**Hand-over note: motion platform for camera stabiliser testing**

The customer makes image-stabilised cameras. Its test engineers need to shake a camera the way a hand or vehicle does, repeat that exactly, and compare results between sites. They want a six-axis hexapod motion platform that stands on an optical table. We expect to sell 60 a year.

**Motion**
- Payload 1 kg.
- Travel ±7.5 mm in X, Y and Z and ±4° in roll, pitch and yaw, each with the other axes at zero.
- 4 g on the payload, with sines up to 30 Hz.
- No backlash at reversal. It runs eight hours a day, 200 days a year, for five years.

**Size and mass**
- Footprint within 450 mm across.
- Payload face no higher than 280 mm at the top of its travel.
- Under 35 kg, so that two people can place it.

**Fits to**
- Tables with M6 holes on 25 mm or 1/4-20 holes on 1 inch.
- Payloads on VESA 75 (M4).
- Our existing controller, by a 78-pin high-density D-sub, size 5 shell.
- A 24 V DC supply of 300 W, on an M12 power lead.

**Surroundings**
- Dry, clean test rooms up to 40 °C. The bench must stay quiet and free of draughts, because both show up in the measurements.

**Cost**
- Works cost of €20,000 or less.

**Our means**
- We are a precision motion firm with our own machine shop, assembly room and electronics bench. Outside suppliers cover castings, mouldings, sheet work, extrusions, composites, printing, springs, grinding, plating, magnets, windings and circuit boards.

## Design

## What 4 g at 30 Hz means

A 4 g sine at 30 Hz moves only 39.2/(2π·30)² = 1.1 mm each way and peaks at 0.21 m/s. A 4 g sine at 11.5 Hz fills the 7.5 mm travel and peaks at 0.54 m/s. At 30 Hz the machine reverses 60 times a second over a tiny stroke, for 30 × 3600 × 8 × 200 = 170 million cycles a year.

The payload loads are 49 N down (weight plus 4 g) and 39 N sideways. Whatever moves with the payload adds to these, so moving mass comes first.

## Keeping motors and cables still

| Choice | Option | Verdict |
|---|---|---|
| Legs | Motor in each variable-length leg | Two coils (326 g) and two yokes (about 530 g) would swing in every leg, on flexing leads |
| | **Fixed upright drives, constant struts** | Coils, yokes and leads stand still |
| Drive | Ball screw, 5 mm lead | 4 g needs 49,000 rad/s²; a 5×10⁻⁶ kg m² rotor alone uses 0.25 N m, equal to 310 N of thrust |
| | **Direct voice coil** | No gearing or backlash |
| Guide | Ball rail | Over 2.2 mm the balls barely roll, so grease isn't renewed |
| | **Leaf springs** | Nothing rolls or slides |
| Moving half | Coils, 326 g | Heat and leads move too |
| | **Magnets, 154 g** | Coils stay against the cooling path |

## Geometry and stroke

The drives stand on a 132 mm radius, in pairs 40° apart. Struts of 100 mm between joint centres lean 45° to a platform circle of 85 mm radius. A 7.5 mm shift along a strut's plan changes its rise from 70.7 to 62.3 mm, so its drive moves 8.4 mm. Z needs 7.5 mm and the rotations less. The stroke is ±9 mm.

## One drive, six times

The moving parts and payload come to about 3.2 kg, or 0.54 kg a drive.

| Demand on a drive or strut | Needed | Available |
|---|---|---|
| Vertical 4 g, mid-stroke | 0.54 × 49 = 26 N | 46 N peak, 28 N rated |
| Sideways 4 g, mid-stroke | about 36 N, estimated | 46 N peak |
| Holding payload at +9 mm | 5.4 N spring + 5.3 N weight = 10.7 N | 19 N rated |
| Sideways 4 g with a drive at +8.4 mm | 36 − 0.6 × 8.4 = 31 N | about 33 N peak |
| Strut force on cardan pivots | 46/cos 45° = 65 N | 2 × 56 = 112 N |
| Strut force along twist pivot | 65 N | 125 N, if the rating holds axially |

The force falls at the ends because the magnet poles leave the coil legs. At +8.4 mm a sine turns back, so the leaves help. A 30 Hz sine that reaches 7.5 mm sideways swings back to 5.3 mm, where the drive stands at +5.7 mm and the leaves resist: 36 + 0.6 × 5.7 = 39 N. The force there lies between 33 and 46 N and has to be measured. There is no reducer.

Two leaves, 76 mm apart, guide each mover. Each is 33 mm wide and 0.8 mm thick, thinned to 0.3 mm over 15 mm near each end. The thick middle resists buckling under the strut's side load. The hinges are 65.5 mm apart and give 2 × (940 + 541 N mm/rad)/65.5² = 0.69 N/mm, or 0.6 N/mm once the give of their fillets is counted. Mean bending stress at 9 mm is 190,000 × 0.3 × (9/65.5)/(2 × 15) = 260 MPa; side load adds to it. The edges are milled, the hinges ground and the strip polished for fatigue.

Ball joints would bring play, so each strut end has a cardan on four bought cross-spring pivots. A fifth pivot in the upper end lets the strut twist. The worst mix of drive positions asks 18.6° of lean, against pivots ordered for 22°.

## Getting the heat out without a fan

At 1.8 A a drive makes 5.2 × 1.8² = 17 W, or 101 W for six. Heat goes from coil to steel yoke to aluminium coupler. From there it reaches a finned sink on the housing's flank, and by three heat pipes the curved wall and its outer sink.

One round housing would have no flanks. Three 80° housings with 40° gaps expose six, which hold about half of the 0.46 m² of sink surface. If all of it works at 5 to 8 W/m²K, the sinks rise 27 to 44 K. In a 40 °C room that makes 67 to 84 °C, enough to burn a hand. Each drive therefore has a thermal switch in the stop loop, glued to the yoke that lies away from the flank. That yoke has no flank sink of its own, so it is the warmer of the two, and warmer than the outer metal that it heats. The switch opens at 60 ± 5 °C, before any outer metal passes 65 °C. It may open at 55 °C, which at worst leaves 0.46 × 5 × 15 = 34.5 W, and less by the drop from yoke to sink, so long runs have to be tested. A thermistor on one coil of each drive lets the controller cut power at 120 °C.

## Materials and processes at 60 a year

| Pieces | Material | Process and what it asks |
|---|---|---|
| Base, lids, walls, couplers, pipe clamps | 6061 | Milled; pockets with cutter radii |
| Floors, tip posts, stator bridges | 303 stainless | Milled |
| Yokes | S235, nickel plated | Milled |
| Movers | 7075 | Milled, with magnet pockets relieved at the corners |
| Rod forks | 7075 | Turned, milled |
| Rods | 303 | Turned |
| Platform forks | 303 | Turned, milled |
| Strut forks, spiders | 303 | Milled |
| Strut ends | Titanium grade 2 | Turned |
| Sinks | 6063 | Extruded, cut and milled; constant section |
| Leaf springs | 301 strip | Milled, ground, polished |
| Panel, cover, vents, clamp bars | 304 | Laser cut flat |
| Platform | 6061 | Milled |

Cost settles the platform. A carbon plate of the same size would save about 0.14 kg of the 3.2 kg that moves, but its 21 payload threads would need bonded inserts. Aluminium is tapped directly. Cost also favours six like drives and milling from stock over casting patterns for 60 bases.

Coils, magnets, pivots, carbon tubes, heat pipes, thermal switches, encoders and connectors are bought.

## Wiring that never flexes

Coil, thermistor and encoder leads leave each stator through a rubber grommet. They drop through a slot near the housing's tip to plugs on a ring-shaped amplifier board in the base. The thermal switch's lead runs along the floor to the same slot and shares a coil's plug. The D-sub and power inlet sit under a hood in one lobe. A stop opens both the bridges' supply and their enable line. An open thermal switch cuts the supply, and the controller then keeps the drives off until someone restarts them.

## Building and reaching it

1. Hang the mover on its leaves before any iron comes near the magnets, then slide in the yokes with their coils.
2. Dowel two drives and the tip post to each floor; add wall, lid and sinks.
3. Dowel the housings to the base and screw them from below.
4. Fit board, panel, plugs and cover.
5. Hold the rods at the top of their stroke, set the legs on them and pin the platform. Tighten each rod fork's pinch screw last, so the fork finds its own heading.

The board is reached through the bottom cover. A housing comes off as a unit once its legs, plugs and hold-down screws are released.

## Check against the brief

| Target | Verdict |
|---|---|
| ±7.5 mm, ±4° | Met: at most 8.4 of 9 mm stroke |
| 1 kg payload | Met for a centred payload: held at the top with 10.7 of 19 N |
| 4 g, 30 Hz | Missed from 11.5 to 39.2/(2π·0.4) = 16 Hz, where 4 g passes the 0.4 m/s trip: the trip must be set above 0.54 m/s, with stiffer buffers or with lean pivots for more than 22°. Above that, to be tested at mid-travel and near the ends of sideways travel, where an estimated 31 N stands against about 33 N, and 39 N against 33 to 46 N |
| No backlash | Met by layout: no rolling or sliding joint |
| Five-year life | To be tested, above all hinges and pivots |
| 450 mm across | Met: 407 mm, without the cables' plugs |
| 280 mm high | Met: 250 mm at the top of travel |
| 35 kg | Met: 30 kg |
| Tables | Met: five holes on the 25 mm grid, seven on the inch grid |
| VESA 75 | Met: four M4 threads on a 75 mm square |
| Controller and power connectors | Met: 78-pin D-sub, size 5 shell; M12 inlet with two 12 A pins a pole for 12.5 A |
| 24 V, 300 W | Missed with all drives at peak: six at 3 A take 281 W cold, but 281 × 1.31 = 368 W with coils 80 K warmer, and encoders 4.5 W, before bridge losses and mechanical power. The controller must cap the total current |
| 40 °C room | Missed at worst: a vertical 4 g sine makes 6 × 5.2 × ((21.2/15.5)²/2 + (5.3/15.5)²) = 33 W in cold coils and about 37 W at 55 °C, against 34.5 W. The thermal switches may cut long runs short, so the sinks need more surface |
| Quiet, no draught | No fan; noise to be tested |
| €20,000 | Not costed; served by the aluminium platform, repeated drives and stock material. All pieces and assembly hours must be priced before release |

Weak spots I accept, except the runaway and the pivots' ratings, which stay open:
- There is no brake. Without power the platform sinks about 6 mm, or 9 mm with the payload.
- The buffers protect the pivots only if the controller trips at 0.4 m/s and on encoder errors. A full-current runaway could overload them. A broken pivot could drop the camera on a hand, so a speed trip independent of controller and encoders must work the stop at the controller's trip speed.
- The lean pivots' 22° and 56 N need the supplier's confirmation, and so does the twist pivots' rating, because their load is axial.
- The leaves draw each mover inward on an arc, by 7.5²/(2 × 65.5) = 0.4 mm at 7.5 mm, which the controller must correct.
- The rod openings are unsealed, so the machine suits only clean, dry rooms.

## Runaway drives

Protection against a runaway is missed: the model below has no speed trip. The coils' own voltage can't give the signal. At 0.4 m/s they induce 15.5 × 0.4 = 6.2 V, but coils 80 K warmer add 5.2 × 0.31 × 3 = 4.8 V at 3 A. A separate speed pickup for each drive, its place and its circuit have to be worked out and tried. That holds up release, because someone could be hurt.

design.py (build123d, millimetres) builds the pieces and their assembly, and ends with product, the parts list, where each made piece names the folder of its shop programs. Its other words: bodies: what moves as one, the first standing still; joins: how the copies of a body hold; joints: a tree, each at 0 in the pose drawn; stops: copies that meet at the end of a range; loops: pins that close a linkage; springs: their two ends; cables: drawn only; order: each copy with the way it comes from, and how far; show: about six seconds of the product at work; carries: the load of its use; yearly: how many are made in a year; spec: the ratings, loads, sizes and flows of such a product; drives: what moves each axis; tools: tool points with their payload. Part 1 of 3:

FILE: design.py
"""Six-axis voice-coil hexapod: six fixed, spring-guided linear drives in three housings carry a platform on six struts with flexure cardans."""

import math

from build123d import *


# Metric screws
PITCH = {1.6: 0.35, 2: 0.4, 2.5: 0.45, 3: 0.5, 4: 0.7, 5: 0.8, 12: 1}
CLEARANCE = {1.6: 1.8, 2: 2.4, 2.5: 2.9, 3: 3.4, 4: 4.5, 5: 5.5, 6: 6.6}
HEAD = {1.6: 3, 2: 3.8, 2.5: 4.5, 3: 5.5, 4: 7, 5: 8.5}  # ISO 4762
KEY = {1.6: 1.5, 2: 1.5, 2.5: 2, 3: 2.5, 4: 3, 5: 4}
COUNTERBORE = {1.6: 3.3, 2: 4.2, 2.5: 5.5, 3: 6, 4: 7.5, 5: 9.5}
CONE = 2.24  # ISO 10642 head, in diameters
POINT = 0.3  # height of a 118 degree drill point, in diameters
LEAD_IN = 0.3
PRESS, SLIP = -0.02, 0.02  # reamed holes for dowels
PIN_D, PIN_L = 3, 8  # the dowels in a housing, half in each piece
PIN_DEPTH, PIN_FLOAT = 4.5, 0.5  # of a pair of dowels, one sits in a round hole and the other may float each way in a slot

# Kinematics
HOUSINGS = (0, 120, 240)
DRIVE_ANGLE = 20  # each side of a housing's middle; also half a drive's sector
ROD_R = 132
TOP_R = 85
LOWER_JOINT_Z = 156
STRUT_L = 100  # between the cardans' centres
LEAN = 45
STROKE = 9  # each way
# The buffers are the only stops. The worst mix of the six drives' ends asks 18.6 degrees of lean, 11.2 of swing and 7.6 of twist,
# and 21.5, 12.8 and 8.8 with every buffer pressed in by 1.3, as from the tripping speed. The forks would meet only at 24 of lean or 17 of swing.
FLEX, LEAN_FLEX = 15, 22  # degrees each way that a swing or twist pivot, and a lean pivot, bears
TRAVEL, TILT = 7.5, 4  # the platform's ranges

# Base
BASE_R, BASE_T = 203.5, 29
HUB_R = 157
LOBE_W, LOBE_FILLET, LOBE_CORNER, BASE_CHAMFER = 108, 10, 1, 0.5
REAR = 60  # the lobe with the connectors; the base's x axis points there
TABLE_GRIDS = [(25, -170.5, [(0, 0), (4, 7), (10, 7)]), (25.4, -186, [(0, 0), (3, 6), (11, 6), (12, 6)])]
STAY_X, STAY_Y = -192, 37.5  # two more M6, three metric pitches apart, for a clamp or bracket
TABLE_M, TABLE_SINK = 6, 8.6
LIFT_X, LIFT_Y, LIFT_LOBES, LIFT_M, LIFT_DEPTH, LIFT_SINK = 187, 46, (60, 120, 240, 300), 5, 10, 7
BAY_R, BAY_W, BAY_DEPTH, BAY_FILLET = 96, 88, 19.5, 11  # room for the board and its harness
PANEL_X, PANEL_T, PANEL_H, PANEL_Z, PANEL_SCREW_Y = 183, 3, 21, 11, 48.5
COVER_R, COVER_W, COVER_T, COVER_SEAT, COVER_PLAY = 104, 104, 2, 2.2, 0.5
COVER_SCREW_R, COVER_SCREW_ANGLES, COVER_SCREW_Y, COVER_SCREW_XS = 99.5, (60, 120, 180, 240, 300), 47.5, (120, 168)
M3_DEPTH = 7
HOLD_DOWNS, HOLD_DOWN_SEAT = [(54, 0), (138, 0), (114, 68), (114, -68)], 20.5  # M5, on a housing
DOWELS, DOWEL_D, DOWEL_PRESS, DOWEL_SLIP, DOWEL_L, DOWEL_DEPTH = [(96, 62), (96, -62)], 4, 3.98, 4.05, 12, 7
CABLE_R, CABLE_SLOT_W, CABLE_SLOT_ANGLE, CABLE_CHAMFER = 43, 9, 29, 0.8

# Housing
FLANK_ANGLE = 2 * DRIVE_ANGLE
FLANK_SET = 0.5  # the flanks lie this far inside their radial planes
TIP_R, POST_R = 15, 36
CORNER_S, CORNER_IN = 151, 5  # the corner facet: where it leaves the flank, and how far in it meets the arc
FLOOR_T, WALL_H, LID_T, LID_CHAMFER = 9, 90, 12, 1
WALL_R = 146
GROOVE_W, GROOVE_DEPTH = 8, 3.5
LID_SEAT = 4.5
LID_TIP_SCREWS = [(23, 20), (30.5, 10), (30.5, 30)]  # radius and angle, each side
LID_WALL_SCREWS = [(151.5, 6.5), (151.5, 33.5), (151.5, 36.7)]
STACK_R, STACK_ANGLE = 124, 17  # the screws that hold a drive, each side of it
FLOOR_TIP_SCREWS, FLOOR_WALL_SCREWS, POST_PINS = [(27, 20)], [(151.5, 10), (151.5, 30)], [(20, 0), (31, 0)]
M4_DEPTH = 10
WALL_SCREW_Y, WALL_SCREW_Z, WALL_SCREW_SEAT = 40.5, 8, 146.5
ROD_HOLE_D = 17.5
LOCK_HOLE_X, LOCK_SINK, RIM_HOLE_Z, RIM_DEPTH = 141, 5.5, 5, 5.5  # M4 and M3, for the transport lock
INLAY_TIPS, INLAY_T, INLAY_DEPTH, INLAY_PLAY, INLAY_FILLET = (75, 97), 1, 1.2, 0.3, 3
INLAY_HOLE_R, INLAY_HOLE_D = 144.5, 1.5
WELL_X, WELL_END, WELL_W, WELL_FILLET, WELL_DEPTH = -46, 14, 36, 3.5, 8.5  # room in floor and lid for the leaves' travel

# Heat sinks and vents
SINK_Z, SINK_ROUND, SINK_BASE, SINK_M, SINK_DEPTH = 30, 4, 2.5, 2.5, 6.5
OUTER_H, OUTER_TIP, OUTER_FINS, OUTER_PITCH, OUTER_FIN = 98, 171, 13, 5.3, 1.5
OUTER_FULL_GAPS, OUTER_FULL = (3, 10), 2  # two gaps are this much shallower
OUTER_SCREW_ZS, OUTER_SEAT = (58, 122), 157.5
FLANK_S, FLANK_T, FLANK_FINS, FLANK_PITCH, FLANK_FIN = 77, 8, 23, 4.2, 1.2
EDGE_FINS, EDGE_ZS = (1, 21), (34, 133.5)  # screws into floor and lid
BRIDGE_FINS, COUPLER_FIN, STATOR_ZS = (9, 12), 18, (75, 107)  # screws into the stator
VENT_S, VENT_W, VENT_T, VENT_Z, VENT_M = 137.6, 26.8, 1.5, 29.2, 2
VENT_SLOTS, VENT_PITCH, VENT_SLOT_W, VENT_SLOT_L, VENT_SLOT_Z = 6, 3.2, 1.6, 79, 85
VENT_EYE, VENT_EYE_Z = (7, 5), 24

# Drive: x runs outward from the rod, z from the motor's mid-height
MOVER_T, AIR_GAP = 13, 0.9
PADDLE_X, PADDLE_H, SPINE_X, BOSS_X, STEP_FILLET = -45, 58, 5, -6.5, 3.5
TONGUE_X, TONGUE_H, TONGUE_T = -57, 42, 3
SEAT_Z, CROSSBAR_T = 38, 5
MOTOR_X = -22
MAGNET_L, MAGNET_T, POLE_H, FLUX_H, MAGNET_PLAY, RELIEF_D = 38, 5, 20, 14, 0.2, 3.2
COIL_L, COIL_H, COIL_T, COIL_LEG, COIL_RELIEF = 52, 55, 11, 21, 1
CORE_ROUND, CORE_OUT, CORE_PLAY, CORE_DEPTH = 2, 2, 0.05, 2.3  # a coil's core stands out behind it, into a pocket of the yoke
LINER_T, LINER_LAP = 0.1, 0.5
YOKE_T, YOKE_END, YOKE_PIN_X, YOKE_PIN_Z = 8, 0, -10, 28.5
COUPLER_END, FOOT_H, FOOT_DEPTH = -2, 16, 7
COUPLER_SCREWS, COUPLER_DEPTH = [(-16, -21), (-16, 21)], 9.3
BRIDGE_X, BRIDGE_H, BRIDGE_WALL, BRIDGE_ROOM, BRIDGE_FILLET, HORN_Z = -74, 64, 12, 29, 5.5, 24
BRIDGE_SCREW_Z, BRIDGE_GRIP, RELIEF_W, RELIEF_L = 16, 6, 7, 12
WINDOW_W, WINDOW_H, WINDOW_FILLET, GROMMET_T, GROMMET_SLIT = 28, 12, 3.5, 4, 0.8
PIPE_D, PIPE_PLAY, PIPE_BEND, PIPE_X, PIPE_END, PIPE_PITCH = 5, 0.1, 15, 15, -32.5, 13
SADDLE_X, SADDLE_T, SADDLE_W, SADDLE_H = 6, 7.5, 14, 32
PAD_T, PAD_H, PAD_SEAT, BOW_PLAY = 1, 7, (16, 27, 3.5), 0.1  # the pipe clamp's feet; width, height and corner of their seat in the wall
LEAF_W, LEAF_T, LEAF_ROUND, LEAF_WINDOW_X, LEAF_WINDOW_W = 33, 0.8, 2, -13.5, 14
HINGE_XS, HINGE_L, HINGE_T, HINGE_R = (-68.5, -3), 15, 0.3, 3
ROOT_X, TIP_X, BAR_W, BAR_T = -81, 9.5, 6, 2  # the middles of a leaf's two clamps
BAR_M, BAR_SCREW_Y, BAR_DEPTH = 2, 7.5, 4.5
LEAF_PIN_D, LEAF_PIN_L, LEAF_PIN_Y, LEAF_PIN_DEPTH, LEAF_PIN_HOLE = 2.5, 6, 13, 3.5, 2.7
READ_L, READ_W, READ_H, READ_SCREW_Z, READ_GAP, READ_SET, READ_THREAD = 13.5, 10, 36, 12, 0.8, 0.5, 5
SCALE_X, SCALE_W, SCALE_L, SCALE_T = -52.5, 8, 40, 1
SENSOR, LEAD_Y, LEAD_Z, DROP_Y = (4, 3, 3), 11, 2.5, 8
SWITCH, SWITCH_Z = (4, 7, 10), 39  # the thermal switch, on the yoke's end below the bridge
COIL_LEAD, SENSOR_LEAD, ENCODER_LEAD = 2.4, 1.6, 3
ROD_D, ROD_FLATS, ROD_FLATS_Z, ROD_FLATS_H = 12, 10, 3.5, 6
STUD_M, STUD_L, STUD_NECK, STUD_DEPTH = 4, 8, 3, 9.5
SPIGOT_D, SPIGOT_L, SPIGOT_PLAY = 6, 7.5, 0.02

# Cardans and struts
PIVOT_D, PIVOT_L, PIVOT_BORE, PIVOT_RELIEF = 3.175, 5.08, 3.2, 2.7  # flexure pivot 1/8 x 0.2 inch
LARGE_D, LARGE_L, LARGE_BORE, LARGE_RELIEF = 4.763, 7.62, 4.8, 4.3  # flexure pivot 3/16 x 0.3 inch, for lean and twist
PIVOT_GAP, EAR_GAP, SEAT_LEAD_IN = 0.2, 0.3, 0.2
FEED_D, SPIDER_FEED_IN, EAR_FEED_X, COLLAR_FEED_Z = 1, 1.4, 6.6, -1.5  # glue is fed through these once a pivot is seated
SPIDER_L, SPIDER_W, SPIDER_T, SPIDER_CHAMFER = 10.2, 9, 6.4, 1.2
EAR_TIP, EAR_W, EAR_BACK, EAR_ROUND = 2.8, 7, 7.8, 2
FORK_D, FORK_HEAD_D, FLARE_ZS = 14, 16, (-5, -2)  # the flare lies between the strut fork's ears
FORK_FLOOR, FORK_FILLET, NOTCH_FLOOR, NOTCH_BACK, NOTCH_FILLET = 4.4, 1, 5.7, 6.5, 1.6
ROD_FORK_H, PLATFORM_FORK_H = 17.5, 10  # from the cardan's centre to the fork's foot
SLIT_ANGLE, SLIT_W, SLIT_Z, SAW_D, SAW_END = 45, 0.6, 6.2, 20, (6.9, -2.8)
PINCH_Z, PINCH_R, PINCH_SEAT = 3.3, 5, 2
STRUT_FORK_W, STRUT_FORK_T, THROAT, THROAT_FILLET, STRUT_FORK_L, SHOULDER = 17, 8.8, 5.8, 1.6, 12.5, 3
STRUT_EAR_TIP, EAR_CHAMFER, EAR_SCREW_Y, EAR_SCREW_L = 3.4, 2.4, 6.6, 3
JAW_Z, JAW_SAW_D, JAW_SAW_Y, JAW_SCREW_Y, JAW_SCREW_Z, JAW_SEAT = 7.2, 16, -1.5, 4.4, 10.1, 2.7
COLLAR_D, TUBE_D, TUBE_BORE, TUBE_START = 12, 13, 11, 16
PLUG_L, PLUG_PLAY, PLUG_BORE, PLUG_BORE_L, STUB_D, STUB_L = 15, 0.2, 8, 11, 4.76, 3.5

# Platform
PLATFORM_R, PLATFORM_T, WAIST, WAIST_R, PLATFORM_FILLET, PLATFORM_CHAMFER = 97.5, 6, 59, 120, 15, 0.6
PAYLOAD_SQUARE = 75
PAYLOAD_HOLES = {3: [(0, 1, 0), (20, 4, 60), (45, 8, 15)], 4: [(PAYLOAD_SQUARE / 2, 4, 60), (PAYLOAD_SQUARE / math.sqrt(2), 4, 15)]}  # radius, count, first angle
TOP_M, TOP_SCREW_R, TOP_PIN_R, TOP_SCREW_ANGLE, TOP_SEAT, TOP_DEPTH = 1.6, 3.7, 3, 45, 4.2, 2.4  # the screw holes end short of the roots of the fork's ears
TOP_PIN_D, TOP_PIN_L, TOP_PIN_DEPTH = 2, 6, 2

# Board and connectors
BOARD_R, BOARD_HOLE_R, BOARD_T, BOARD_TAB, BOARD_TAB_W = 94, 62.5, 1.6, 106, 84
STANDOFF_R, STANDOFFS, STANDOFF_H, STANDOFF_AF, STANDOFF_STUD, STANDOFF_THREAD, BOARD_SCREW_HOLE = 84, 9, 6, 5.5, 6, 4.5, 3.2
SOCKET_X, SOCKET_Y = 64, 14.5
SOCKETS = {"Motor": (12.4, 7, 6.1), "Coil": (12.4, 7, 6.1), "Encoder": (13.9, 6, 4.8), "Signal": (30, 9.5, 8.5), "Power": (10, 9.5, 5.2)}  # width, depth, height
SIGNAL_YS, POWER_Y = (25.5, -7), -33.5
SOCKET_PEGS = {"Signal": (1.65, 2.4, 27.8), "Power": (1.9, 13.1, 5)}  # a pair of holes: diameter, behind the mouth, apart
SOCKET_WALL, PLUG_OUT = 0.8, 3
DSUB_Y, DSUB_FLANGE, DSUB_SHELL, DSUB_BACK, DSUB_SCREWS, DSUB_CUTOUT = -11.5, (66.9, 15.4, 1), (53.2, 11.4, 6), (55.3, 13.6, 8), 61.1, (56.3, 14.6)  # D-sub shell size 5
INLET_Y, INLET_M, INLET_L, INLET_AF, INLET_FLANGE, INLET_NUT, INLET_HOLE = 34.5, 12, 10, 15, 3, 3, 12.5  # M12 x 1


def polar(radius, angle):
    return radius * math.cos(math.radians(angle)), radius * math.sin(math.radians(angle))


def turned(point, angle):
    x, y = polar(1, angle)
    return (point[0] * x - point[1] * y, point[0] * y + point[1] * x, *point[2:])


def both_sides(rows):
    return [polar(radius, side * angle) for radius, angle in rows for side in (1, -1)]


def mouth(at, out):
    """The place of a hole or screw: its z axis points out of the metal."""
    return Location(Plane(origin=at, z_dir=out))


def on_top(points, z):
    return [Pos(x, y, z) for x, y in points]


def underneath(points, z=0):
    return [Pos(x, y, z) * Rot(180, 0, 0) for x, y in points]


def on_flank(s, z, side, angle=FLANK_ANGLE, axis_x=0):
    """A hole's mouth in a flank, s from the robot's axis."""
    x, y = turned((s, -side * FLANK_SET), side * angle)
    return mouth((x + axis_x, y, z), turned((0, side, 0), side * angle))


def wedge(x, inset=FLANK_SET):
    """Half the width of a drive's sector at x."""
    return (ROD_R + x) * math.tan(math.radians(DRIVE_ANGLE)) - inset / math.cos(math.radians(DRIVE_ANGLE))


def fin_s(fin):
    return FLANK_S + (fin - (FLANK_FINS - 1) / 2) * FLANK_PITCH


# Sizes that follow from the above
SIDES = (1, -1)
WALL_Z = BASE_T + FLOOR_T
LID_Z = WALL_Z + WALL_H
MOTOR_Z = WALL_Z + WALL_H / 2
FLANK_H = LID_Z + LID_T - SINK_Z
OUTER_W = (OUTER_FINS - 1) * OUTER_PITCH + OUTER_FIN
OUTER_SCREW_Y = (OUTER_FINS - 3) / 2 * OUTER_PITCH
FLANK_W = (FLANK_FINS - 1) * FLANK_PITCH + FLANK_FIN
COIL_Y = MOVER_T / 2 + AIR_GAP
YOKE_X, YOKE_Y = MOTOR_X - COIL_L / 2, COIL_Y + COIL_T + LINER_T
COUPLER_Y = YOKE_Y + YOKE_T
YOKE_MID = YOKE_Y + YOKE_T / 2
ARRAY_H = 2 * POLE_H + FLUX_H
GROOVE_D = PIPE_D + PIPE_PLAY
PIPE_Y = COUPLER_Y + GROOVE_D / 2
PIPE_ZS = (-PIPE_PITCH, 0, PIPE_PITCH)
STACK = (polar(STACK_R, STACK_ANGLE)[0] - ROD_R, polar(STACK_R, STACK_ANGLE)[1])
FOOT_END = math.sqrt(WALL_R**2 - WALL_SCREW_Y**2) - ROD_R
CLAMP_Z = SEAT_Z + LEAF_T + BAR_T
LEAF_START, LEAF_END = ROOT_X - BAR_W / 2, TIP_X + BAR_W / 2
PAD_X = SADDLE_X + SADDLE_T + PAD_T
BUFFER_H = SEAT_Z - CROSSBAR_T - STROKE - SADDLE_H / 2
SCALE_Y = TONGUE_T - MOVER_T / 2 + SCALE_T / 2
READ_Y = SCALE_Y + SCALE_T / 2 + READ_GAP + READ_W / 2
ROD_H = LOWER_JOINT_Z - ROD_FORK_H - MOTOR_Z - SEAT_Z
FORK_SLOT, STRUT_FORK_SLOT = SPIDER_L + 2 * EAR_GAP, SPIDER_W + 2 * EAR_GAP
PIVOT_SEAT, LEAN_SEAT, TWIST_SEAT = (PIVOT_L - EAR_GAP) / 2, (LARGE_L - EAR_GAP) / 2, (LARGE_L - PIVOT_GAP) / 2
JAW_SAW_Z = JAW_Z + JAW_SAW_D / 2
FORK_TOP = (EAR_TIP + EAR_BACK) * math.cos(math.radians(LEAN))
RUN, RISE = STRUT_L * math.sin(math.radians(LEAN)), STRUT_L * math.cos(math.radians(LEAN))
TOP_ANGLE = DRIVE_ANGLE + math.degrees(math.acos((ROD_R**2 + TOP_R**2 - RUN**2) / (2 * ROD_R * TOP_R)))
PLATFORM_Z = LOWER_JOINT_Z + RISE + PLATFORM_FORK_H
BOARD_Z = BAY_DEPTH - STANDOFF_H
DEEP_SINK = CONE * 3 + 2 * LEAD_IN  # an M3 head lies below a face that something else bears on

# Hole patterns
LEGS = [(housing, side) for housing in HOUSINGS for side in SIDES]
TABLE_HOLES = [(x + i * pitch, y * pitch) for pitch, x, nodes in TABLE_GRIDS for i, j in nodes for y in sorted({j, -j})] + [(STAY_X, side * STAY_Y) for side in SIDES]
ROD_HOLES = both_sides([(ROD_R, DRIVE_ANGLE)])
STACK_HOLES = [polar(STACK_R, a * DRIVE_ANGLE + b * STACK_ANGLE) for a in SIDES for b in SIDES]
LID_HOLES = both_sides(LID_TIP_SCREWS + LID_WALL_SCREWS) + STACK_HOLES
FLOOR_HOLES = both_sides(FLOOR_TIP_SCREWS) + STACK_HOLES + both_sides(FLOOR_WALL_SCREWS)
LID_PINS = [turned((ROD_R + YOKE_PIN_X, side * YOKE_MID), side * DRIVE_ANGLE) for side in SIDES]
FLOOR_PINS = [turned((ROD_R + YOKE_PIN_X, a * YOKE_MID), b * DRIVE_ANGLE) for a in SIDES for b in SIDES] + POST_PINS
BASE_HOLD_DOWNS = [turned(p, housing - REAR) for housing in HOUSINGS for p in HOLD_DOWNS]
BASE_DOWELS = [turned(p, housing - REAR) for housing in HOUSINGS for p in DOWELS]
LIFT_HOLES = [turned((LIFT_X, side * LIFT_Y), lobe) for lobe in LIFT_LOBES for side in SIDES]
COVER_HOLES = [polar(COVER_SCREW_R, a) for a in COVER_SCREW_ANGLES] + [(x, side * COVER_SCREW_Y) for x in COVER_SCREW_XS for side in SIDES]
BOARD_HOLES = [polar(STANDOFF_R, 180 + k * 360 / STANDOFFS) for k in range(STANDOFFS)]
PANEL_MOUTHS = [mouth((PANEL_X, side * PANEL_SCREW_Y, PANEL_Z), (1, 0, 0)) for side in SIDES]
JACK_HOLES = [(DSUB_Y + side * DSUB_SCREWS / 2, 0) for side in SIDES]
FLANK_HOLES = [(fin_s(fin), z) for fins, zs in ((EDGE_FINS, EDGE_ZS), ((*BRIDGE_FINS, COUPLER_FIN), STATOR_ZS)) for fin in fins for z in zs]
OUTER_HOLES = [(side * OUTER_SCREW_Y, z) for side in SIDES for z in OUTER_SCREW_ZS]
WALL_SEATS = [Rot(0, 0, a * DRIVE_ANGLE) * mouth((WALL_SCREW_SEAT, b * WALL_SCREW_Y, WALL_SCREW_Z), (1, 0, 0)) for a in SIDES for b in SIDES]
WALL_SINK_MOUTHS = [Rot(0, 0, a * DRIVE_ANGLE) * mouth((math.sqrt(HUB_R**2 - y**2), y, z - WALL_Z), (1, 0, 0)) for a in SIDES for y, z in OUTER_HOLES]
SADDLE_ZS = [side * PIPE_PITCH / 2 for side in SIDES]
WALL_SADDLE_MOUTHS = [Rot(0, 0, a * DRIVE_ANGLE) * mouth((HUB_R, 0, WALL_H / 2 + z), (1, 0, 0)) for a in SIDES for z in SADDLE_ZS]
SADDLE_MOUTHS = [mouth((PAD_X, 0, z), (1, 0, 0)) for z in SADDLE_ZS]
GROMMET_HOLES = [(LEAD_Y, -LEAD_Z, COIL_LEAD), (-LEAD_Y, -LEAD_Z, COIL_LEAD), (LEAD_Y, LEAD_Z, SENSOR_LEAD), (READ_Y, 0, ENCODER_LEAD)]
YOKE_FACE_MOUTHS = [mouth((x, YOKE_Y, z), (0, -1, 0)) for x, z in COUPLER_SCREWS]
YOKE_EDGE_MOUTHS = [mouth((YOKE_X, YOKE_MID, side * BRIDGE_SCREW_Z), (-1, 0, 0)) for side in SIDES]
YOKE_PIN_MOUTHS = [mouth((YOKE_X, YOKE_MID, side * YOKE_PIN_Z), (-1, 0, 0)) for side in SIDES]
YOKE_HOLE_MOUTH, YOKE_SLOT_MOUTH = Pos(YOKE_PIN_X, YOKE_MID, WALL_H / 2), Pos(YOKE_PIN_X, YOKE_MID, -WALL_H / 2) * Rot(180, 0, 90)
POST_HOLE_MOUTH, POST_SLOT_MOUTH = underneath(POST_PINS)
COUPLER_BACK_MOUTHS = [mouth((x, COUPLER_Y, z), (0, -1, 0)) for x, z in COUPLER_SCREWS]
COUPLER_FLANK_MOUTHS = [on_flank(fin_s(COUPLER_FIN), side * (z - MOTOR_Z), 1, DRIVE_ANGLE, -ROD_R) for z in STATOR_ZS for side in SIDES]
BRIDGE_FLANK_MOUTHS = [on_flank(fin_s(fin), z - MOTOR_Z, side, DRIVE_ANGLE, -ROD_R) for side in SIDES for fin in BRIDGE_FINS for z in STATOR_ZS]
BRIDGE_SEATS = [mouth((YOKE_X - BRIDGE_GRIP, a * YOKE_MID, b * BRIDGE_SCREW_Z), (-1, 0, 0)) for a in SIDES for b in SIDES]
BRIDGE_HOLE_MOUTH, *BRIDGE_SLOT_MOUTHS = [Pos(YOKE_X, a * YOKE_MID, b * YOKE_PIN_Z) * Rot(0, 90, 0) for a in SIDES for b in SIDES]
READ_SEATS = [mouth((BRIDGE_X, READ_Y, side * READ_SCREW_Z), (-1, 0, 0)) for side in SIDES]
FOOT_MOUTHS = [mouth((FOOT_END, WALL_SCREW_Y, side * (WALL_H / 2 - WALL_SCREW_Z)), (1, 0, 0)) for side in SIDES]
EAR_MOUTHS = [mouth((STRUT_FORK_T / 2, side * EAR_SCREW_Y, 0), (1, 0, 0)) for side in SIDES]
JAW_SEAT_AT = mouth((JAW_SEAT, JAW_SCREW_Y, JAW_SCREW_Z), (1, 0, 0))
SWING_MOUTHS = [mouth((side * SPIDER_L / 2, 0, 0), (side, 0, 0)) for side in SIDES]
LEAN_MOUTHS = [mouth((0, side * SPIDER_W / 2, 0), (0, side, 0)) for side in SIDES]
SPIDER_FEEDS = [tuple((at * Pos(0, 0, -SPIDER_FEED_IN)).position)[:2] for at in SWING_MOUTHS + LEAN_MOUTHS]
EAR_FEEDS = [(side * EAR_FEED_X, 0) for side in SIDES]
COLLAR_FEED = mouth((COLLAR_D / 2, 0, COLLAR_FEED_Z), (1, 0, 0))
VENT_HOLES = [(0, z) for z in EDGE_ZS]
RIM_MOUTH = mouth((HUB_R, 0, RIM_HOLE_Z), (1, 0, 0))
PINCH_SEAT_AT = Rot(0, 0, SLIT_ANGLE) * mouth((PINCH_R, -PINCH_SEAT, PINCH_Z - ROD_FORK_H), (0, -1, 0))
PAYLOAD_POINTS = {m: [polar(r, first + k * 360 / n) for r, n, first in rows for k in range(n)] for m, rows in PAYLOAD_HOLES.items()}
CARDAN = Rot(0, -LEAN, 0)  # from an upright fork to its cardan: z along the strut, x the fork's pivot axis
OVER = Rot(180, 0, 0)
ENDS = (Location(), OVER)  # a drive's two cheeks, and its two spring levels


def edge_mouths(z, plate_z):
    """The sinks' and the vents' screw holes in the flanks of a floor or lid."""
    return [[on_flank(s, z - plate_z, side) for side in SIDES for s in row] for row in ([fin_s(fin) for fin in EDGE_FINS], [VENT_S])]


def bar_screws(x=0):
    return [(x, side * BAR_SCREW_Y) for side in SIDES]


def bar_pins(x=0):
    return [(x, side * LEAF_PIN_Y) for side in SIDES]


def on_seats(points):
    """Mouths in the upper and the lower spring seat."""
    return on_top(points, SEAT_Z) + underneath(points, -SEAT_Z)


def top_holes(side):
    """The screws and the pins of a platform fork, on its foot."""
    return [[polar(way * r, side * a) for way in SIDES] for r, a in ((TOP_SCREW_R, TOP_SCREW_ANGLE), (TOP_PIN_R, TOP_SCREW_ANGLE + 90))]


def joints_of(housing, side):
    """The upright frames of a leg's rod fork and platform fork; x points away from the strut."""
    low, high = polar(ROD_R, housing + side * DRIVE_ANGLE), polar(TOP_R, housing + side * TOP_ANGLE)
    heading = Rot(0, 0, math.degrees(math.atan2(low[1] - high[1], low[0] - high[0])))
    return Pos(*low, LOWER_JOINT_Z) * heading, Pos(*high, LOWER_JOINT_Z + RISE) * heading * Rot(0, 180, 0)


def on_platform(kind):
    """The forks' screws (0) or pins (1), seen from above."""
    return [tuple((joints_of(housing, side)[1] * Pos(*p)).position)[:2] for housing, side in LEGS for p in top_holes(side)[kind]]


# ---------------------------------------------------------------- hole features


class SteppedHole(BasePartObject):
    """A round hole by its rows of diameter and depth, at each current location."""

    def __init__(self, *rows):
        corners = [(0, 0, -rows[0][1]), *((d / 2, 0, -depth) for d, depth in rows)] + [(0, 0, -rows[-1][1])] * bool(rows[-1][0])
        super().__init__(part=Solid.revolve(Face(Wire.make_polygon(corners)), 360, Axis.Z), mode=Mode.SUBTRACT)


def tap_drill(m):
    return round(m - PITCH[m], 2)


def drill_depth(m, depth):
    return depth + 2 * PITCH[m]


def tapped_hole(m, depth, sink=None, above=0):
    sink, core, end = sink or m + PITCH[m], tap_drill(m), drill_depth(m, depth)
    start = [(m, -above)] if above else [(sink, 0), (m, (sink - m) / 2)]
    SteppedHole(*start, (m, depth), (core, depth), (core, end), (0, end + POINT * core))


def counterbored_hole(m, seat, through, above=0):
    SteppedHole((COUNTERBORE[m], -above), (COUNTERBORE[m], seat), (CLEARANCE[m], seat), (CLEARANCE[m], through))


def countersunk_hole(m, through, sink=None):
    sink = sink or CONE * m
    SteppedHole((sink, 0), (CLEARANCE[m], (sink - CLEARANCE[m]) / 2), (CLEARANCE[m], through))


def pin_hole(d, depth):
    """Reamed, in a drilled hole that runs on a little."""
    drill = round(d - 0.2, 1)
    SteppedHole((d + 2 * LEAD_IN, 0), (d, LEAD_IN), (d, depth), (drill, depth), (drill, depth + 0.6), (0, depth + 0.6 + POINT * drill))


def pin_slot_outline(play=PIN_FLOAT, wider=0):
    with BuildSketch() as outline:
        SlotCenterToCenter(2 * play, PIN_D + SLIP + 2 * wider)
    return outline.sketch


def pin_slot(play=PIN_FLOAT):
    """The room for a dowel that is free along x, with its lead-in."""
    with BuildPart() as slot:
        loft([pin_slot_outline(play, LEAD_IN), Pos(0, 0, -LEAD_IN) * pin_slot_outline(play)])
        extrude(pin_slot_outline(play), -PIN_DEPTH)
    return slot.part


def through_pin_hole(d, through):
    SteppedHole((d + 2 * LEAD_IN, 0), (d, LEAD_IN), (d, through))


def pivot_seat(bore, depth, relief, through):
    """The pivot's outer ring stops on a shoulder; its springs stay clear in the relief."""
    SteppedHole((bore + 2 * SEAT_LEAD_IN, 0), (bore, SEAT_LEAD_IN), (bore, depth), (relief, depth), (relief, through))


# ---------------------------------------------------------------- outlines


def base_outline():
    with BuildSketch() as outline:
        with PolarLocations(BASE_R / 2, 6):
            Rectangle(BASE_R + 2, LOBE_W)
        Circle(HUB_R)
        Circle(BASE_R, mode=Mode.INTERSECT)
        fillet([v for v in outline.vertices() if abs(math.hypot(v.X, v.Y) - HUB_R) < 0.1 and min(abs(v.Y), abs(v.X)) > 1], LOBE_FILLET)
        fillet([v for v in outline.vertices() if math.hypot(v.X, v.Y) > BASE_R - 0.1 and abs(v.Y) > 1], LOBE_CORNER)
    return outline.sketch


def keyhole(radius, width, length):
    """A disc with a tongue toward the connector panel."""
    with BuildSketch() as outline:
        Circle(radius)
        Rectangle(length, width, align=(Align.MIN, Align.CENTER))
        fillet([v for v in outline.vertices() if 0 < v.X < radius], BAY_FILLET)
    return outline.sketch


def sector(inner, outer):
    """A housing's plan between two radii."""
    reach = 2 * HUB_R
    corner = [(CORNER_S + k * (math.sqrt(HUB_R**2 - (CORNER_IN + FLANK_SET) ** 2) - CORNER_S), -FLANK_SET - k * CORNER_IN) for k in (0, 4)]
    half = [turned(p, FLANK_ANGLE) for p in corner]
    with BuildSketch() as outline:
        Polygon((FLANK_SET / math.sin(math.radians(FLANK_ANGLE)), 0), *((x, -y) for x, y in half), (reach, 0), *half[::-1], align=None)
        Circle(outer, mode=Mode.INTERSECT)
        Circle(inner, mode=Mode.SUBTRACT)
    return outline.sketch


def cable_slot():
    with BuildSketch() as outline:
        SlotArc(Edge.make_circle(CABLE_R, start_angle=-CABLE_SLOT_ANGLE, end_angle=CABLE_SLOT_ANGLE), CABLE_SLOT_W)
    return outline.sketch


def slot_edges(part, z):
    return part.edges().filter_by(GeomType.CIRCLE).filter_by_position(Axis.Z, z - 0.01, z + 0.01).filter_by(lambda e: abs(math.hypot((e @ 0.5).X, (e @ 0.5).Y) - CABLE_R) < CABLE_SLOT_W)


def chevron(play):
    """The V of a lid's inlay, running on past the rim."""
    (near, far), shift, arm = INLAY_TIPS, play * math.sqrt(2), HUB_R / 2
    near, far = near + shift, far - shift
    with BuildSketch() as outline:
        Polygon((near, 0), (near + arm, -arm), (far + arm, -arm), (far, 0), (far + arm, arm), (near + arm, arm), align=None)
        fillet([v for v in outline.vertices() if abs(v.Y) < 1], INLAY_FILLET)
    return outline.sketch


def outer_sink_section():
    with BuildSketch() as section:
        Rectangle(OUTER_TIP, OUTER_W, align=(Align.MIN, Align.CENTER))
        for gap in range(OUTER_FINS - 1):
            y = (gap + 1 - OUTER_FINS / 2) * OUTER_PITCH
            root = round(math.sqrt((HUB_R + SINK_BASE) ** 2 - y**2), 1) + OUTER_FULL * (gap in OUTER_FULL_GAPS)
            with Locations((root, y)):
                Rectangle(OUTER_TIP, OUTER_PITCH - OUTER_FIN, align=(Align.MIN, Align.CENTER), mode=Mode.SUBTRACT)
        Circle(HUB_R, mode=Mode.SUBTRACT)
    return section.sketch


def flank_sink_section():
    with BuildSketch() as section:
        Rectangle(FLANK_W, SINK_BASE, align=(Align.CENTER, Align.MIN))
        with GridLocations(FLANK_PITCH, 0, FLANK_FINS, 1):
            Rectangle(FLANK_FIN, FLANK_T, align=(Align.CENTER, Align.MIN))
    return section.sketch


def leaf_wells():
    with BuildSketch() as outline:
        with Locations(*[Rot(0, 0, side * DRIVE_ANGLE) * Pos(ROD_R + WELL_X, 0) for side in SIDES]):
            RectangleRounded(WELL_END - WELL_X, WELL_W, WELL_FILLET, align=(Align.MIN, Align.CENTER))
    return outline.sketch


def mover_outline():
    """Side view: the scale's tongue, the paddle, and the bosses that run out to the crossbars."""
    with BuildSketch() as outline:
        for x, height in ((TONGUE_X, TONGUE_H), (PADDLE_X, PADDLE_H), (BOSS_X, 2 * SEAT_Z)):
            with Locations((x, 0)):
                Rectangle(LEAF_END - x, height, align=(Align.MIN, Align.CENTER))
        fillet([v for v in outline.vertices() if any(math.dist((v.X, abs(v.Y)), p) < 0.1 for p in ((PADDLE_X, TONGUE_H / 2), (BOSS_X, PADDLE_H / 2)))], STEP_FILLET)
    return outline.sketch


def magnet_pocket():
    with BuildSketch() as outline:
        with Locations((MOTOR_X, 0)):
            Rectangle(MAGNET_L + 2 * MAGNET_PLAY, ARRAY_H + 2 * MAGNET_PLAY)
            with GridLocations(MAGNET_L - RELIEF_D / 2, ARRAY_H - RELIEF_D / 2, 2, 2):  # corner reliefs
                Circle(RELIEF_D / 2)
    return outline.sketch


def bridge_outline():
    with BuildSketch() as outline:
        Polygon((LEAF_START, -wedge(LEAF_START)), (YOKE_X, -wedge(YOKE_X)), (YOKE_X, wedge(YOKE_X)), (LEAF_START, wedge(LEAF_START)), align=None)
        with Locations((BRIDGE_X + BRIDGE_WALL, 0)):
            RectangleRounded(BRIDGE_ROOM, BRIDGE_ROOM, BRIDGE_FILLET, align=(Align.MIN, Align.CENTER), mode=Mode.SUBTRACT)
    return outline.sketch


def bridge_window():
    """The leads' way out of the stator."""
    with BuildSketch() as outline:
        RectangleRounded(WINDOW_W, WINDOW_H, WINDOW_FILLET)
    return outline.sketch


def bridge_reliefs():
    """Room for the heads of the yoke screws, open to the flanks."""
    with BuildSketch() as outline:
        with GridLocations(2 * YOKE_MID + RELIEF_L, 2 * BRIDGE_SCREW_Z, 2, 2):
            SlotCenterToCenter(RELIEF_L, RELIEF_W)
    return outline.sketch


def read_slots():
    """The read head is set against a shim on the scale, and then screwed tight."""
    with BuildSketch() as outline:
        with Locations((READ_Y, 0)), GridLocations(0, 2 * READ_SCREW_Z, 1, 2):
            SlotCenterToCenter(2 * READ_SET, CLEARANCE[3])
    return outline.sketch


def coil_section(inset):
    """The winding's outline, or what lies so far inside it."""
    with BuildSketch() as outline:
        RectangleRounded(COIL_L - 2 * inset, COIL_H - 2 * inset, COIL_LEG + CORE_ROUND - inset)
    return outline.sketch


def spider_outline():
    with BuildSketch() as outline:
        Rectangle(SPIDER_L, SPIDER_W)
        chamfer(outline.vertices(), SPIDER_CHAMFER)
    return outline.sketch


def coupler_outline():
    with BuildSketch() as outline:
        Polygon((YOKE_X, COUPLER_Y), (PIPE_X, COUPLER_Y), (PIPE_X, wedge(PIPE_X)), (YOKE_X, wedge(YOKE_X)), align=None)
        with Locations((-ROD_R, 0)):
            Circle(WALL_R, mode=Mode.INTERSECT)
    return outline.sketch


def strut_fork_outline():
    """Seen along the other cardan axis: x across the ears, y along the strut."""
    wide, slot = STRUT_FORK_W / 2, STRUT_FORK_SLOT / 2
    half = [(slot, THROAT), (slot, -STRUT_EAR_TIP), (wide, -STRUT_EAR_TIP), (wide, STRUT_FORK_L - SHOULDER), (wide - SHOULDER, STRUT_FORK_L)]
    with BuildSketch() as outline:
        Polygon(*half, *((-x, y) for x, y in half[::-1]), align=None)
        fillet([v for v in outline.vertices() if abs(v.Y - THROAT) < 0.1], THROAT_FILLET)
    return outline.sketch


def fork_notches():
    """Seen along the strut: room for the strut fork's ears."""
    far = 2 * FORK_D
    with BuildSketch() as outline:
        with Locations(*[(far / 2 - NOTCH_BACK, side * (EAR_W + far) / 2) for side in SIDES]):
            RectangleRounded(far, far, NOTCH_FILLET)
    return outline.sketch


def platform_outline():
    with BuildSketch() as outline:
        Circle(PLATFORM_R)
        with PolarLocations(WAIST + WAIST_R, 3):
            Circle(WAIST_R, mode=Mode.SUBTRACT)
        fillet([v for v in outline.vertices() if math.hypot(v.X, v.Y) > PLATFORM_R - 1], PLATFORM_FILLET)
    return outline.sketch


def board_outline():
    with BuildSketch() as outline:
        add(keyhole(BOARD_R, BOARD_TAB_W, BOARD_TAB))
        Circle(BOARD_HOLE_R, mode=Mode.SUBTRACT)
    return outline.sketch


# ---------------------------------------------------------------- base


def make_base():
    with BuildPart() as base:
        extrude(base_outline(), BASE_T)
        chamfer(base.edges().group_by(Axis.Z)[-1], BASE_CHAMFER)
        extrude(keyhole(BAY_R, BAY_W, BASE_R), BAY_DEPTH, mode=Mode.SUBTRACT)
        extrude(keyhole(COVER_R + COVER_PLAY, COVER_W + 2 * COVER_PLAY, BASE_R), COVER_SEAT, mode=Mode.SUBTRACT)
        with Locations((PANEL_X, 0, 0)):  # the panel sits under a hood
            Box(BASE_R - PANEL_X + 1, 2 * LOBE_W, 2 * PANEL_Z, align=(Align.MIN, Align.CENTER, Align.MIN), mode=Mode.SUBTRACT)
        with BuildSketch():
            with PolarLocations(0, 3, -REAR):
                add(cable_slot())
        extrude(amount=BASE_T, mode=Mode.SUBTRACT)
        chamfer(slot_edges(base, BAY_DEPTH), CABLE_CHAMFER)
        with Locations(*on_top(TABLE_HOLES, BASE_T)):
            countersunk_hole(TABLE_M, BASE_T, TABLE_SINK)
        with Locations(*on_top(LIFT_HOLES, BASE_T)):
            tapped_hole(LIFT_M, LIFT_DEPTH, LIFT_SINK)
        with Locations(*on_top(BASE_DOWELS, BASE_T)):
            pin_hole(DOWEL_PRESS, DOWEL_DEPTH)
        with Locations(*underneath(BASE_HOLD_DOWNS)):
            counterbored_hole(5, HOLD_DOWN_SEAT, BASE_T)
        with Locations(*underneath(COVER_HOLES, COVER_SEAT), *underneath(BOARD_HOLES, BAY_DEPTH), *PANEL_MOUTHS):
            tapped_hole(3, M3_DEPTH)
    return base.part


def make_bottom_cover():
    with BuildPart() as cover:
        extrude(keyhole(COVER_R, COVER_W, PANEL_X - COVER_PLAY), COVER_T)
        with Locations(*underneath(COVER_HOLES)):
            countersunk_hole(3, COVER_T)
    return cover.part


def make_connector_panel():
    with BuildPart() as panel:
        with BuildSketch():
            RectangleRounded(LOBE_W - 1, PANEL_H, 2)
            with Locations((DSUB_Y, 0)):
                RectangleRounded(*DSUB_CUTOUT, 2, mode=Mode.SUBTRACT)
            with Locations((INLET_Y, 0)):
                Circle(INLET_HOLE / 2, mode=Mode.SUBTRACT)
            with GridLocations(2 * PANEL_SCREW_Y, 0, 2, 1):
                Circle(CLEARANCE[3] / 2, mode=Mode.SUBTRACT)
            with Locations(*JACK_HOLES):
                Circle(3 / 2, mode=Mode.SUBTRACT)  # M3
        extrude(amount=PANEL_T)
    return panel.part


def make_amplifier_board():
    with BuildPart() as board:
        extrude(board_outline(), BOARD_T)
        with Locations(*on_top(BOARD_HOLES, BOARD_T)):
            Hole(BOARD_SCREW_HOLE / 2)
        for kind, (d, behind, apart) in SOCKET_PEGS.items():
            with Locations(*[BOARD_AT.inverse() * at * Pos(behind, 0) for at in SOCKET_AT[kind]]), GridLocations(0, apart, 1, 2):
                Hole(d / 2)
    return board.part


# ---------------------------------------------------------------- housing


def make_floor():
    with BuildPart() as floor:
        extrude(sector(TIP_R, HUB_R), FLOOR_T)
        extrude(cable_slot(), FLOOR_T, dir=(0, 0, 1), mode=Mode.SUBTRACT)
        chamfer(slot_edges(floor, FLOOR_T), CABLE_CHAMFER)
        extrude(leaf_wells(), FLOOR_T, dir=(0, 0, 1), mode=Mode.SUBTRACT)
        with Locations(*on_top(FLOOR_PINS, FLOOR_T)):
            pin_hole(PIN_D + PRESS, PIN_L / 2)
        with Locations(*underneath(FLOOR_HOLES)):
            countersunk_hole(4, FLOOR_T)
        with Locations(*underneath(HOLD_DOWNS)):
            Hole(5 / 2)  # M5
        with Locations(*underneath(DOWELS)):
            through_pin_hole(DOWEL_SLIP, FLOOR_T)
        sink_mouths, vent_mouths = edge_mouths(EDGE_ZS[0], BASE_T)
        with Locations(*sink_mouths):
            tapped_hole(SINK_M, SINK_DEPTH)
        with Locations(*vent_mouths):
            tapped_hole(VENT_M, SINK_DEPTH)
    return floor.part


def make_lid():
    with BuildPart() as lid:
        extrude(sector(TIP_R, HUB_R), LID_T)
        chamfer(lid.edges().group_by(Axis.Z)[-1].filter_by(GeomType.CIRCLE).filter_by(lambda e: e.radius > WALL_R), LID_CHAMFER)
        extrude(Pos(0, 0, LID_T - INLAY_DEPTH) * chevron(0), INLAY_DEPTH, dir=(0, 0, 1), mode=Mode.SUBTRACT)
        extrude(leaf_wells(), WELL_DEPTH, dir=(0, 0, 1), mode=Mode.SUBTRACT)
        with Locations(*on_top(ROD_HOLES, LID_T)):
            Hole(ROD_HOLE_D / 2)
        with Locations(*underneath(LID_PINS)):
            pin_hole(PIN_D + PRESS, PIN_L / 2)
        with Locations(*on_top(LID_HOLES, LID_T)):
            counterbored_hole(4, LID_SEAT, LID_T)
        with Locations((LOCK_HOLE_X, 0, LID_T)):
            tapped_hole(4, M3_DEPTH, LOCK_SINK)
        with Locations(RIM_MOUTH):
            tapped_hole(3, RIM_DEPTH, above=1)
        sink_mouths, vent_mouths = edge_mouths(EDGE_ZS[1], LID_Z)
        with Locations(*sink_mouths):
            tapped_hole(SINK_M, SINK_DEPTH)
        with Locations(*vent_mouths):
            tapped_hole(VENT_M, SINK_DEPTH)
    return lid.part


def make_lid_inlay():
    with BuildPart() as inlay:
        with BuildSketch():
            add(chevron(INLAY_PLAY))
            Circle(HUB_R - LID_CHAMFER, mode=Mode.INTERSECT)
            with Locations(*ROD_HOLES):
                Circle(ROD_HOLE_D / 2, mode=Mode.SUBTRACT)
            with Locations(polar(INLAY_HOLE_R, DRIVE_ANGLE)):
                Circle(INLAY_HOLE_D / 2, mode=Mode.SUBTRACT)
        extrude(amount=INLAY_T)
    return inlay.part


def pipe_groove():
    """The room that the bow of a heat pipe takes in the wall, with 0.15 for heat paste behind it."""
    with BuildPart() as groove:
        with BuildSketch():
            with Locations((ROD_R + PIPE_X + BOW_PLAY + GROOVE_D / 2, 0)):
                RectangleRounded(3 * PIPE_BEND, 2 * PIPE_Y + GROOVE_D, PIPE_BEND + GROOVE_D / 2, align=(Align.MAX, Align.CENTER))
        extrude(amount=GROOVE_D / 2, both=True)
        fillet(groove.edges().filter_by(Axis.Z, reverse=True), PIPE_D / 2)
    return groove.part


def make_wall():
    groove = pipe_groove()
    with BuildPart() as wall:
        extrude(sector(WALL_R, HUB_R), WALL_H)
        with Locations((HUB_R - GROOVE_DEPTH, 0, 0)):
            Box(2 * GROOVE_DEPTH, GROOVE_W, WALL_H, align=(Align.MIN, Align.CENTER, Align.MIN), mode=Mode.SUBTRACT)
        with Locations(*[Rot(0, 0, side * DRIVE_ANGLE) * Pos(0, 0, WALL_H / 2 + z) for side in SIDES for z in PIPE_ZS]):
            add(groove, mode=Mode.SUBTRACT)
        for side in SIDES:  # a flat seat for each pipe clamp
            with BuildSketch(Plane(Rot(0, 0, side * DRIVE_ANGLE) * Pos(ROD_R + PAD_X, 0, WALL_H / 2) * Plane.YZ.location)):
                RectangleRounded(*PAD_SEAT)
            extrude(amount=-SADDLE_T, mode=Mode.SUBTRACT)
        with Locations(*on_top(both_sides(LID_WALL_SCREWS), WALL_H), *underneath(both_sides(FLOOR_WALL_SCREWS))):
            tapped_hole(4, M4_DEPTH)
        with Locations(*WALL_SEATS):
            counterbored_hole(4, 0, HUB_R - WALL_R, above=HUB_R - WALL_R)
        with Locations(*WALL_SINK_MOUTHS):
            tapped_hole(SINK_M, SINK_DEPTH, above=1)
        with Locations(*WALL_SADDLE_MOUTHS):  # under the outer sinks
            countersunk_hole(3, HUB_R - WALL_R + 1, DEEP_SINK)
    return wall.part

def make_tip_post():
    slot = pin_slot()
    with BuildPart() as post:
        extrude(sector(TIP_R, POST_R), WALL_H)
        with Locations(*on_top(both_sides(LID_TIP_SCREWS), WALL_H), *underneath(both_sides(FLOOR_TIP_SCREWS))):
            tapped_hole(4, M4_DEPTH)
        with Locations(POST_HOLE_MOUTH):
            pin_hole(PIN_D + SLIP, PIN_DEPTH)
        with Locations(POST_SLOT_MOUTH):
            add(slot, mode=Mode.SUBTRACT)
    return post.part


def make_outer_sink():
    with BuildPart() as sink:
        extrude(outer_sink_section(), OUTER_H, dir=(0, 0, 1))
        fillet(sink.edges().group_by(Axis.Z)[-1].group_by(Axis.X)[-1], SINK_ROUND)
        with Locations(*[mouth((OUTER_SEAT, y, z - SINK_Z), (1, 0, 0)) for y, z in OUTER_HOLES]):
            counterbored_hole(SINK_M, 0, 2 * SINK_BASE, above=OUTER_TIP - OUTER_SEAT)
    return sink.part


def make_left_flank_sink():
    with BuildPart() as sink:
        extrude(flank_sink_section(), FLANK_H, dir=(0, 0, 1))
        fillet(sink.edges().group_by(Axis.Z)[-1].group_by(Axis.Y)[-1], SINK_ROUND)
        with Locations(*[mouth((s - FLANK_S, SINK_BASE, z - SINK_Z), (0, 1, 0)) for s, z in FLANK_HOLES]):
            counterbored_hole(SINK_M, 0, SINK_BASE, above=FLANK_T)
    return sink.part


def make_right_flank_sink():
    left = make_left_flank_sink()
    with BuildPart() as sink:
        add(left)
        mirror(about=Plane.XZ, mode=Mode.REPLACE)
    return sink.part


def make_vent_plate():
    """Lies flat: y is the height above the table."""
    with BuildPart() as plate:
        with BuildSketch():
            with Locations((0, VENT_Z)):
                Rectangle(VENT_W, LID_Z + LID_T - VENT_Z, align=(Align.CENTER, Align.MIN))
            with Locations((0, VENT_SLOT_Z)):
                with GridLocations(VENT_PITCH, 0, VENT_SLOTS, 1):
                    SlotOverall(VENT_SLOT_L, VENT_SLOT_W, rotation=90, mode=Mode.SUBTRACT)
                with GridLocations(0, 2 * VENT_EYE_Z, 1, 2):  # eyes in a web across the slots
                    SlotOverall(VENT_EYE[0] + 2 * VENT_SLOT_W, VENT_EYE[1] + 2 * VENT_SLOT_W)
                    SlotOverall(*VENT_EYE, mode=Mode.SUBTRACT)
        extrude(amount=VENT_T)
        with Locations(*on_top(VENT_HOLES, VENT_T)):
            countersunk_hole(VENT_M, VENT_T)
    return plate.part


# ---------------------------------------------------------------- drive


def make_yoke():
    """As high as the housing, so that the magnets stay well inside the iron and are not pulled back at the ends of the stroke.

    One end has a dowel hole, the other a slot right across. A drive's second yoke stands on its head, so floor and lid each find one hole and one slot.
    """
    slot = pin_slot(YOKE_T / 2)
    with BuildPart() as yoke:
        with Locations((YOKE_X, YOKE_Y, 0)):
            Box(YOKE_END - YOKE_X, YOKE_T, WALL_H, align=(Align.MIN, Align.MIN, Align.CENTER))
        with Locations(*YOKE_EDGE_MOUTHS):
            tapped_hole(3, M3_DEPTH)
        with Locations(*YOKE_PIN_MOUTHS):
            pin_hole(PIN_D + PRESS, PIN_L / 2)
        with Locations(YOKE_HOLE_MOUTH):
            pin_hole(PIN_D + SLIP, PIN_DEPTH)
        with Locations(YOKE_SLOT_MOUTH):
            add(slot, mode=Mode.SUBTRACT)
        with BuildSketch(Plane.XZ.offset(-YOKE_Y)):  # locates the coil by its core
            with Locations((MOTOR_X, 0)):
                add(coil_section(COIL_LEG - CORE_PLAY))
        extrude(amount=-CORE_DEPTH, mode=Mode.SUBTRACT)
        with Locations(*YOKE_FACE_MOUTHS):
            countersunk_hole(3, YOKE_T, DEEP_SINK)
    return yoke.part


def make_coil_liner():
    """Insulating film between winding and yoke; it laps over the yoke's edges and screw heads."""
    with BuildPart() as liner:
        with BuildSketch():
            add(coil_section(-LINER_LAP))
            add(coil_section(COIL_LEG - CORE_PLAY), mode=Mode.SUBTRACT)
        extrude(amount=LINER_T)
    return liner.part


def make_coupler():
    """Carries a yoke between floor and lid, and reaches the wall with two feet; the pipes lie in its grooves in heat paste."""
    with BuildPart() as coupler:
        extrude(coupler_outline(), WALL_H / 2, both=True)
        with Locations((COUPLER_END, 0, 0)):  # open between the feet, behind the vent
            Box(2 * PIPE_X, wedge(PIPE_X), WALL_H - 2 * FOOT_H, align=(Align.MIN, Align.MIN, Align.CENTER), mode=Mode.SUBTRACT)
        with BuildPart(mode=Mode.SUBTRACT) as grooves:
            with Locations(*[(PIPE_END - GROOVE_D, COUPLER_Y, z) for z in PIPE_ZS]):
                Box(COIL_L, 2 * GROOVE_D, GROOVE_D, align=(Align.MIN, Align.CENTER, Align.CENTER))
            fillet(grooves.edges(), PIPE_D / 2)
        with Locations(*on_top([STACK], WALL_H / 2), *underneath([STACK], -WALL_H / 2)):
            tapped_hole(4, M4_DEPTH)
        with Locations(*FOOT_MOUTHS):
            tapped_hole(4, FOOT_DEPTH, above=1)
        with Locations(*COUPLER_BACK_MOUTHS):
            tapped_hole(3, COUPLER_DEPTH)
        with Locations(*COUPLER_FLANK_MOUTHS):
            tapped_hole(SINK_M, SINK_DEPTH)
    return coupler.part


def make_stator_bridge():
    """The drive's datum: both leaves and both yokes are dowelled to it. One yoke dowel sets its height; the other three float in upright slots."""
    width, slot = 2 * wedge(YOKE_X), pin_slot()
    with BuildPart() as bridge:
        extrude(bridge_outline(), SEAT_Z, both=True)
        with Locations(*[end * Pos(ROOT_X + BAR_W / 2, 0, BRIDGE_H / 2) for end in ENDS]):  # leaves a seat for each spring
            Box(-ROOT_X, width, SEAT_Z, align=(Align.MIN, Align.CENTER, Align.MIN), mode=Mode.SUBTRACT)
        with Locations((BRIDGE_X, 0, 0)):  # the leads turn down between the horns
            Box(BRIDGE_X - LEAF_START, width, 2 * HORN_Z, align=(Align.MAX, Align.CENTER, Align.CENTER), mode=Mode.SUBTRACT)
        with Locations((YOKE_X, 0, 0)):  # only the yokes bear on it: the coils stay clear
            Box(COIL_RELIEF, 2 * (YOKE_Y + COIL_RELIEF), BRIDGE_H, align=(Align.MAX, Align.CENTER, Align.CENTER), mode=Mode.SUBTRACT)
        for outline, depth in ((bridge_window(), BRIDGE_WALL + BRIDGE_FILLET), (bridge_reliefs(), YOKE_X - BRIDGE_GRIP - BRIDGE_X), (read_slots(), BRIDGE_WALL)):
            with BuildSketch(Plane.YZ.offset(BRIDGE_X)):
                add(outline)
            extrude(amount=depth, mode=Mode.SUBTRACT)
        with Locations(*BRIDGE_SEATS):
            SteppedHole((CLEARANCE[3], 0), (CLEARANCE[3], BRIDGE_GRIP))
        with Locations(BRIDGE_HOLE_MOUTH):
            pin_hole(PIN_D + SLIP, PIN_DEPTH)
        with Locations(*BRIDGE_SLOT_MOUTHS):
            add(slot, mode=Mode.SUBTRACT)
        with Locations(*on_seats(bar_screws(ROOT_X))):
            tapped_hole(BAR_M, BAR_DEPTH)
        with Locations(*on_seats(bar_pins(ROOT_X))):
            pin_hole(LEAF_PIN_D + PRESS, LEAF_PIN_DEPTH)
        with Locations(*BRIDGE_FLANK_MOUTHS):
            tapped_hole(SINK_M, SINK_DEPTH)
    return bridge.part


def make_pipe_clamp():
    """Holds a drive's three pipes at their pitch, and carries the buffers. Its screws draw two feet onto the wall, with 0.2 still free round the pipes."""
    with BuildPart() as clamp:
        with Locations((SADDLE_X, 0, 0)):
            Box(SADDLE_T, SADDLE_W, SADDLE_H, align=(Align.MIN, Align.CENTER, Align.CENTER))
        with Locations(*[(PAD_X, 0, z) for z in SADDLE_ZS]):  # the feet
            Box(PAD_T, SADDLE_W, PAD_H, align=(Align.MAX, Align.CENTER, Align.CENTER))
        with Locations(*[(PIPE_X, 0, z) for z in PIPE_ZS]):
            Cylinder(GROOVE_D / 2, SADDLE_W, rotation=(90, 0, 0), mode=Mode.SUBTRACT)
        with Locations(*SADDLE_MOUTHS):
            Hole(3 / 2)  # M3
    return clamp.part


def make_buffer():
    """60 Shore A. From 0.8 m/s with the payload it gives 2.5 mm of the 3 that are free, and keeps a strut within its pivots' 112 N; the controller trips at 0.4 m/s."""
    with BuildPart() as buffer:
        with BuildSketch():
            RectangleRounded(BAR_W, SADDLE_W, 1)
        extrude(amount=BUFFER_H)
    return buffer.part


def make_mover():
    with BuildPart() as mover:
        with BuildSketch(Plane.XZ):
            add(mover_outline())
        extrude(amount=MOVER_T / 2, both=True)
        with Locations(*[end * Pos(TIP_X, 0, SEAT_Z) for end in ENDS]):  # the crossbars seat the springs, and meet the buffers
            Box(BAR_W, LEAF_W, CROSSBAR_T, align=(Align.CENTER, Align.CENTER, Align.MAX))
        with Locations((SPINE_X, 0, 0)):
            Box(LEAF_END - SPINE_X, MOVER_T, 2 * (SEAT_Z - CROSSBAR_T), align=(Align.MIN, Align.CENTER, Align.CENTER), mode=Mode.SUBTRACT)
        with Locations((PADDLE_X, TONGUE_T - MOVER_T / 2, 0)):
            Box(PADDLE_X - TONGUE_X, MOVER_T, PADDLE_H, align=(Align.MAX, Align.MIN, Align.CENTER), mode=Mode.SUBTRACT)
        for side in SIDES:
            with BuildSketch(Plane.XZ.offset(side * MOVER_T / 2)):
                add(magnet_pocket())
            extrude(amount=-side * MAGNET_T, mode=Mode.SUBTRACT)
        with Locations(*on_seats(bar_screws(TIP_X))):
            SteppedHole((BAR_M + PITCH[BAR_M], 0), (BAR_M, PITCH[BAR_M] / 2), (BAR_M, CROSSBAR_T))
        with Locations(*on_seats(bar_pins(TIP_X))):
            through_pin_hole(LEAF_PIN_D + PRESS, CROSSBAR_T)
        with Locations((0, 0, SEAT_Z)):
            tapped_hole(STUD_M, STUD_DEPTH)
    return mover.part
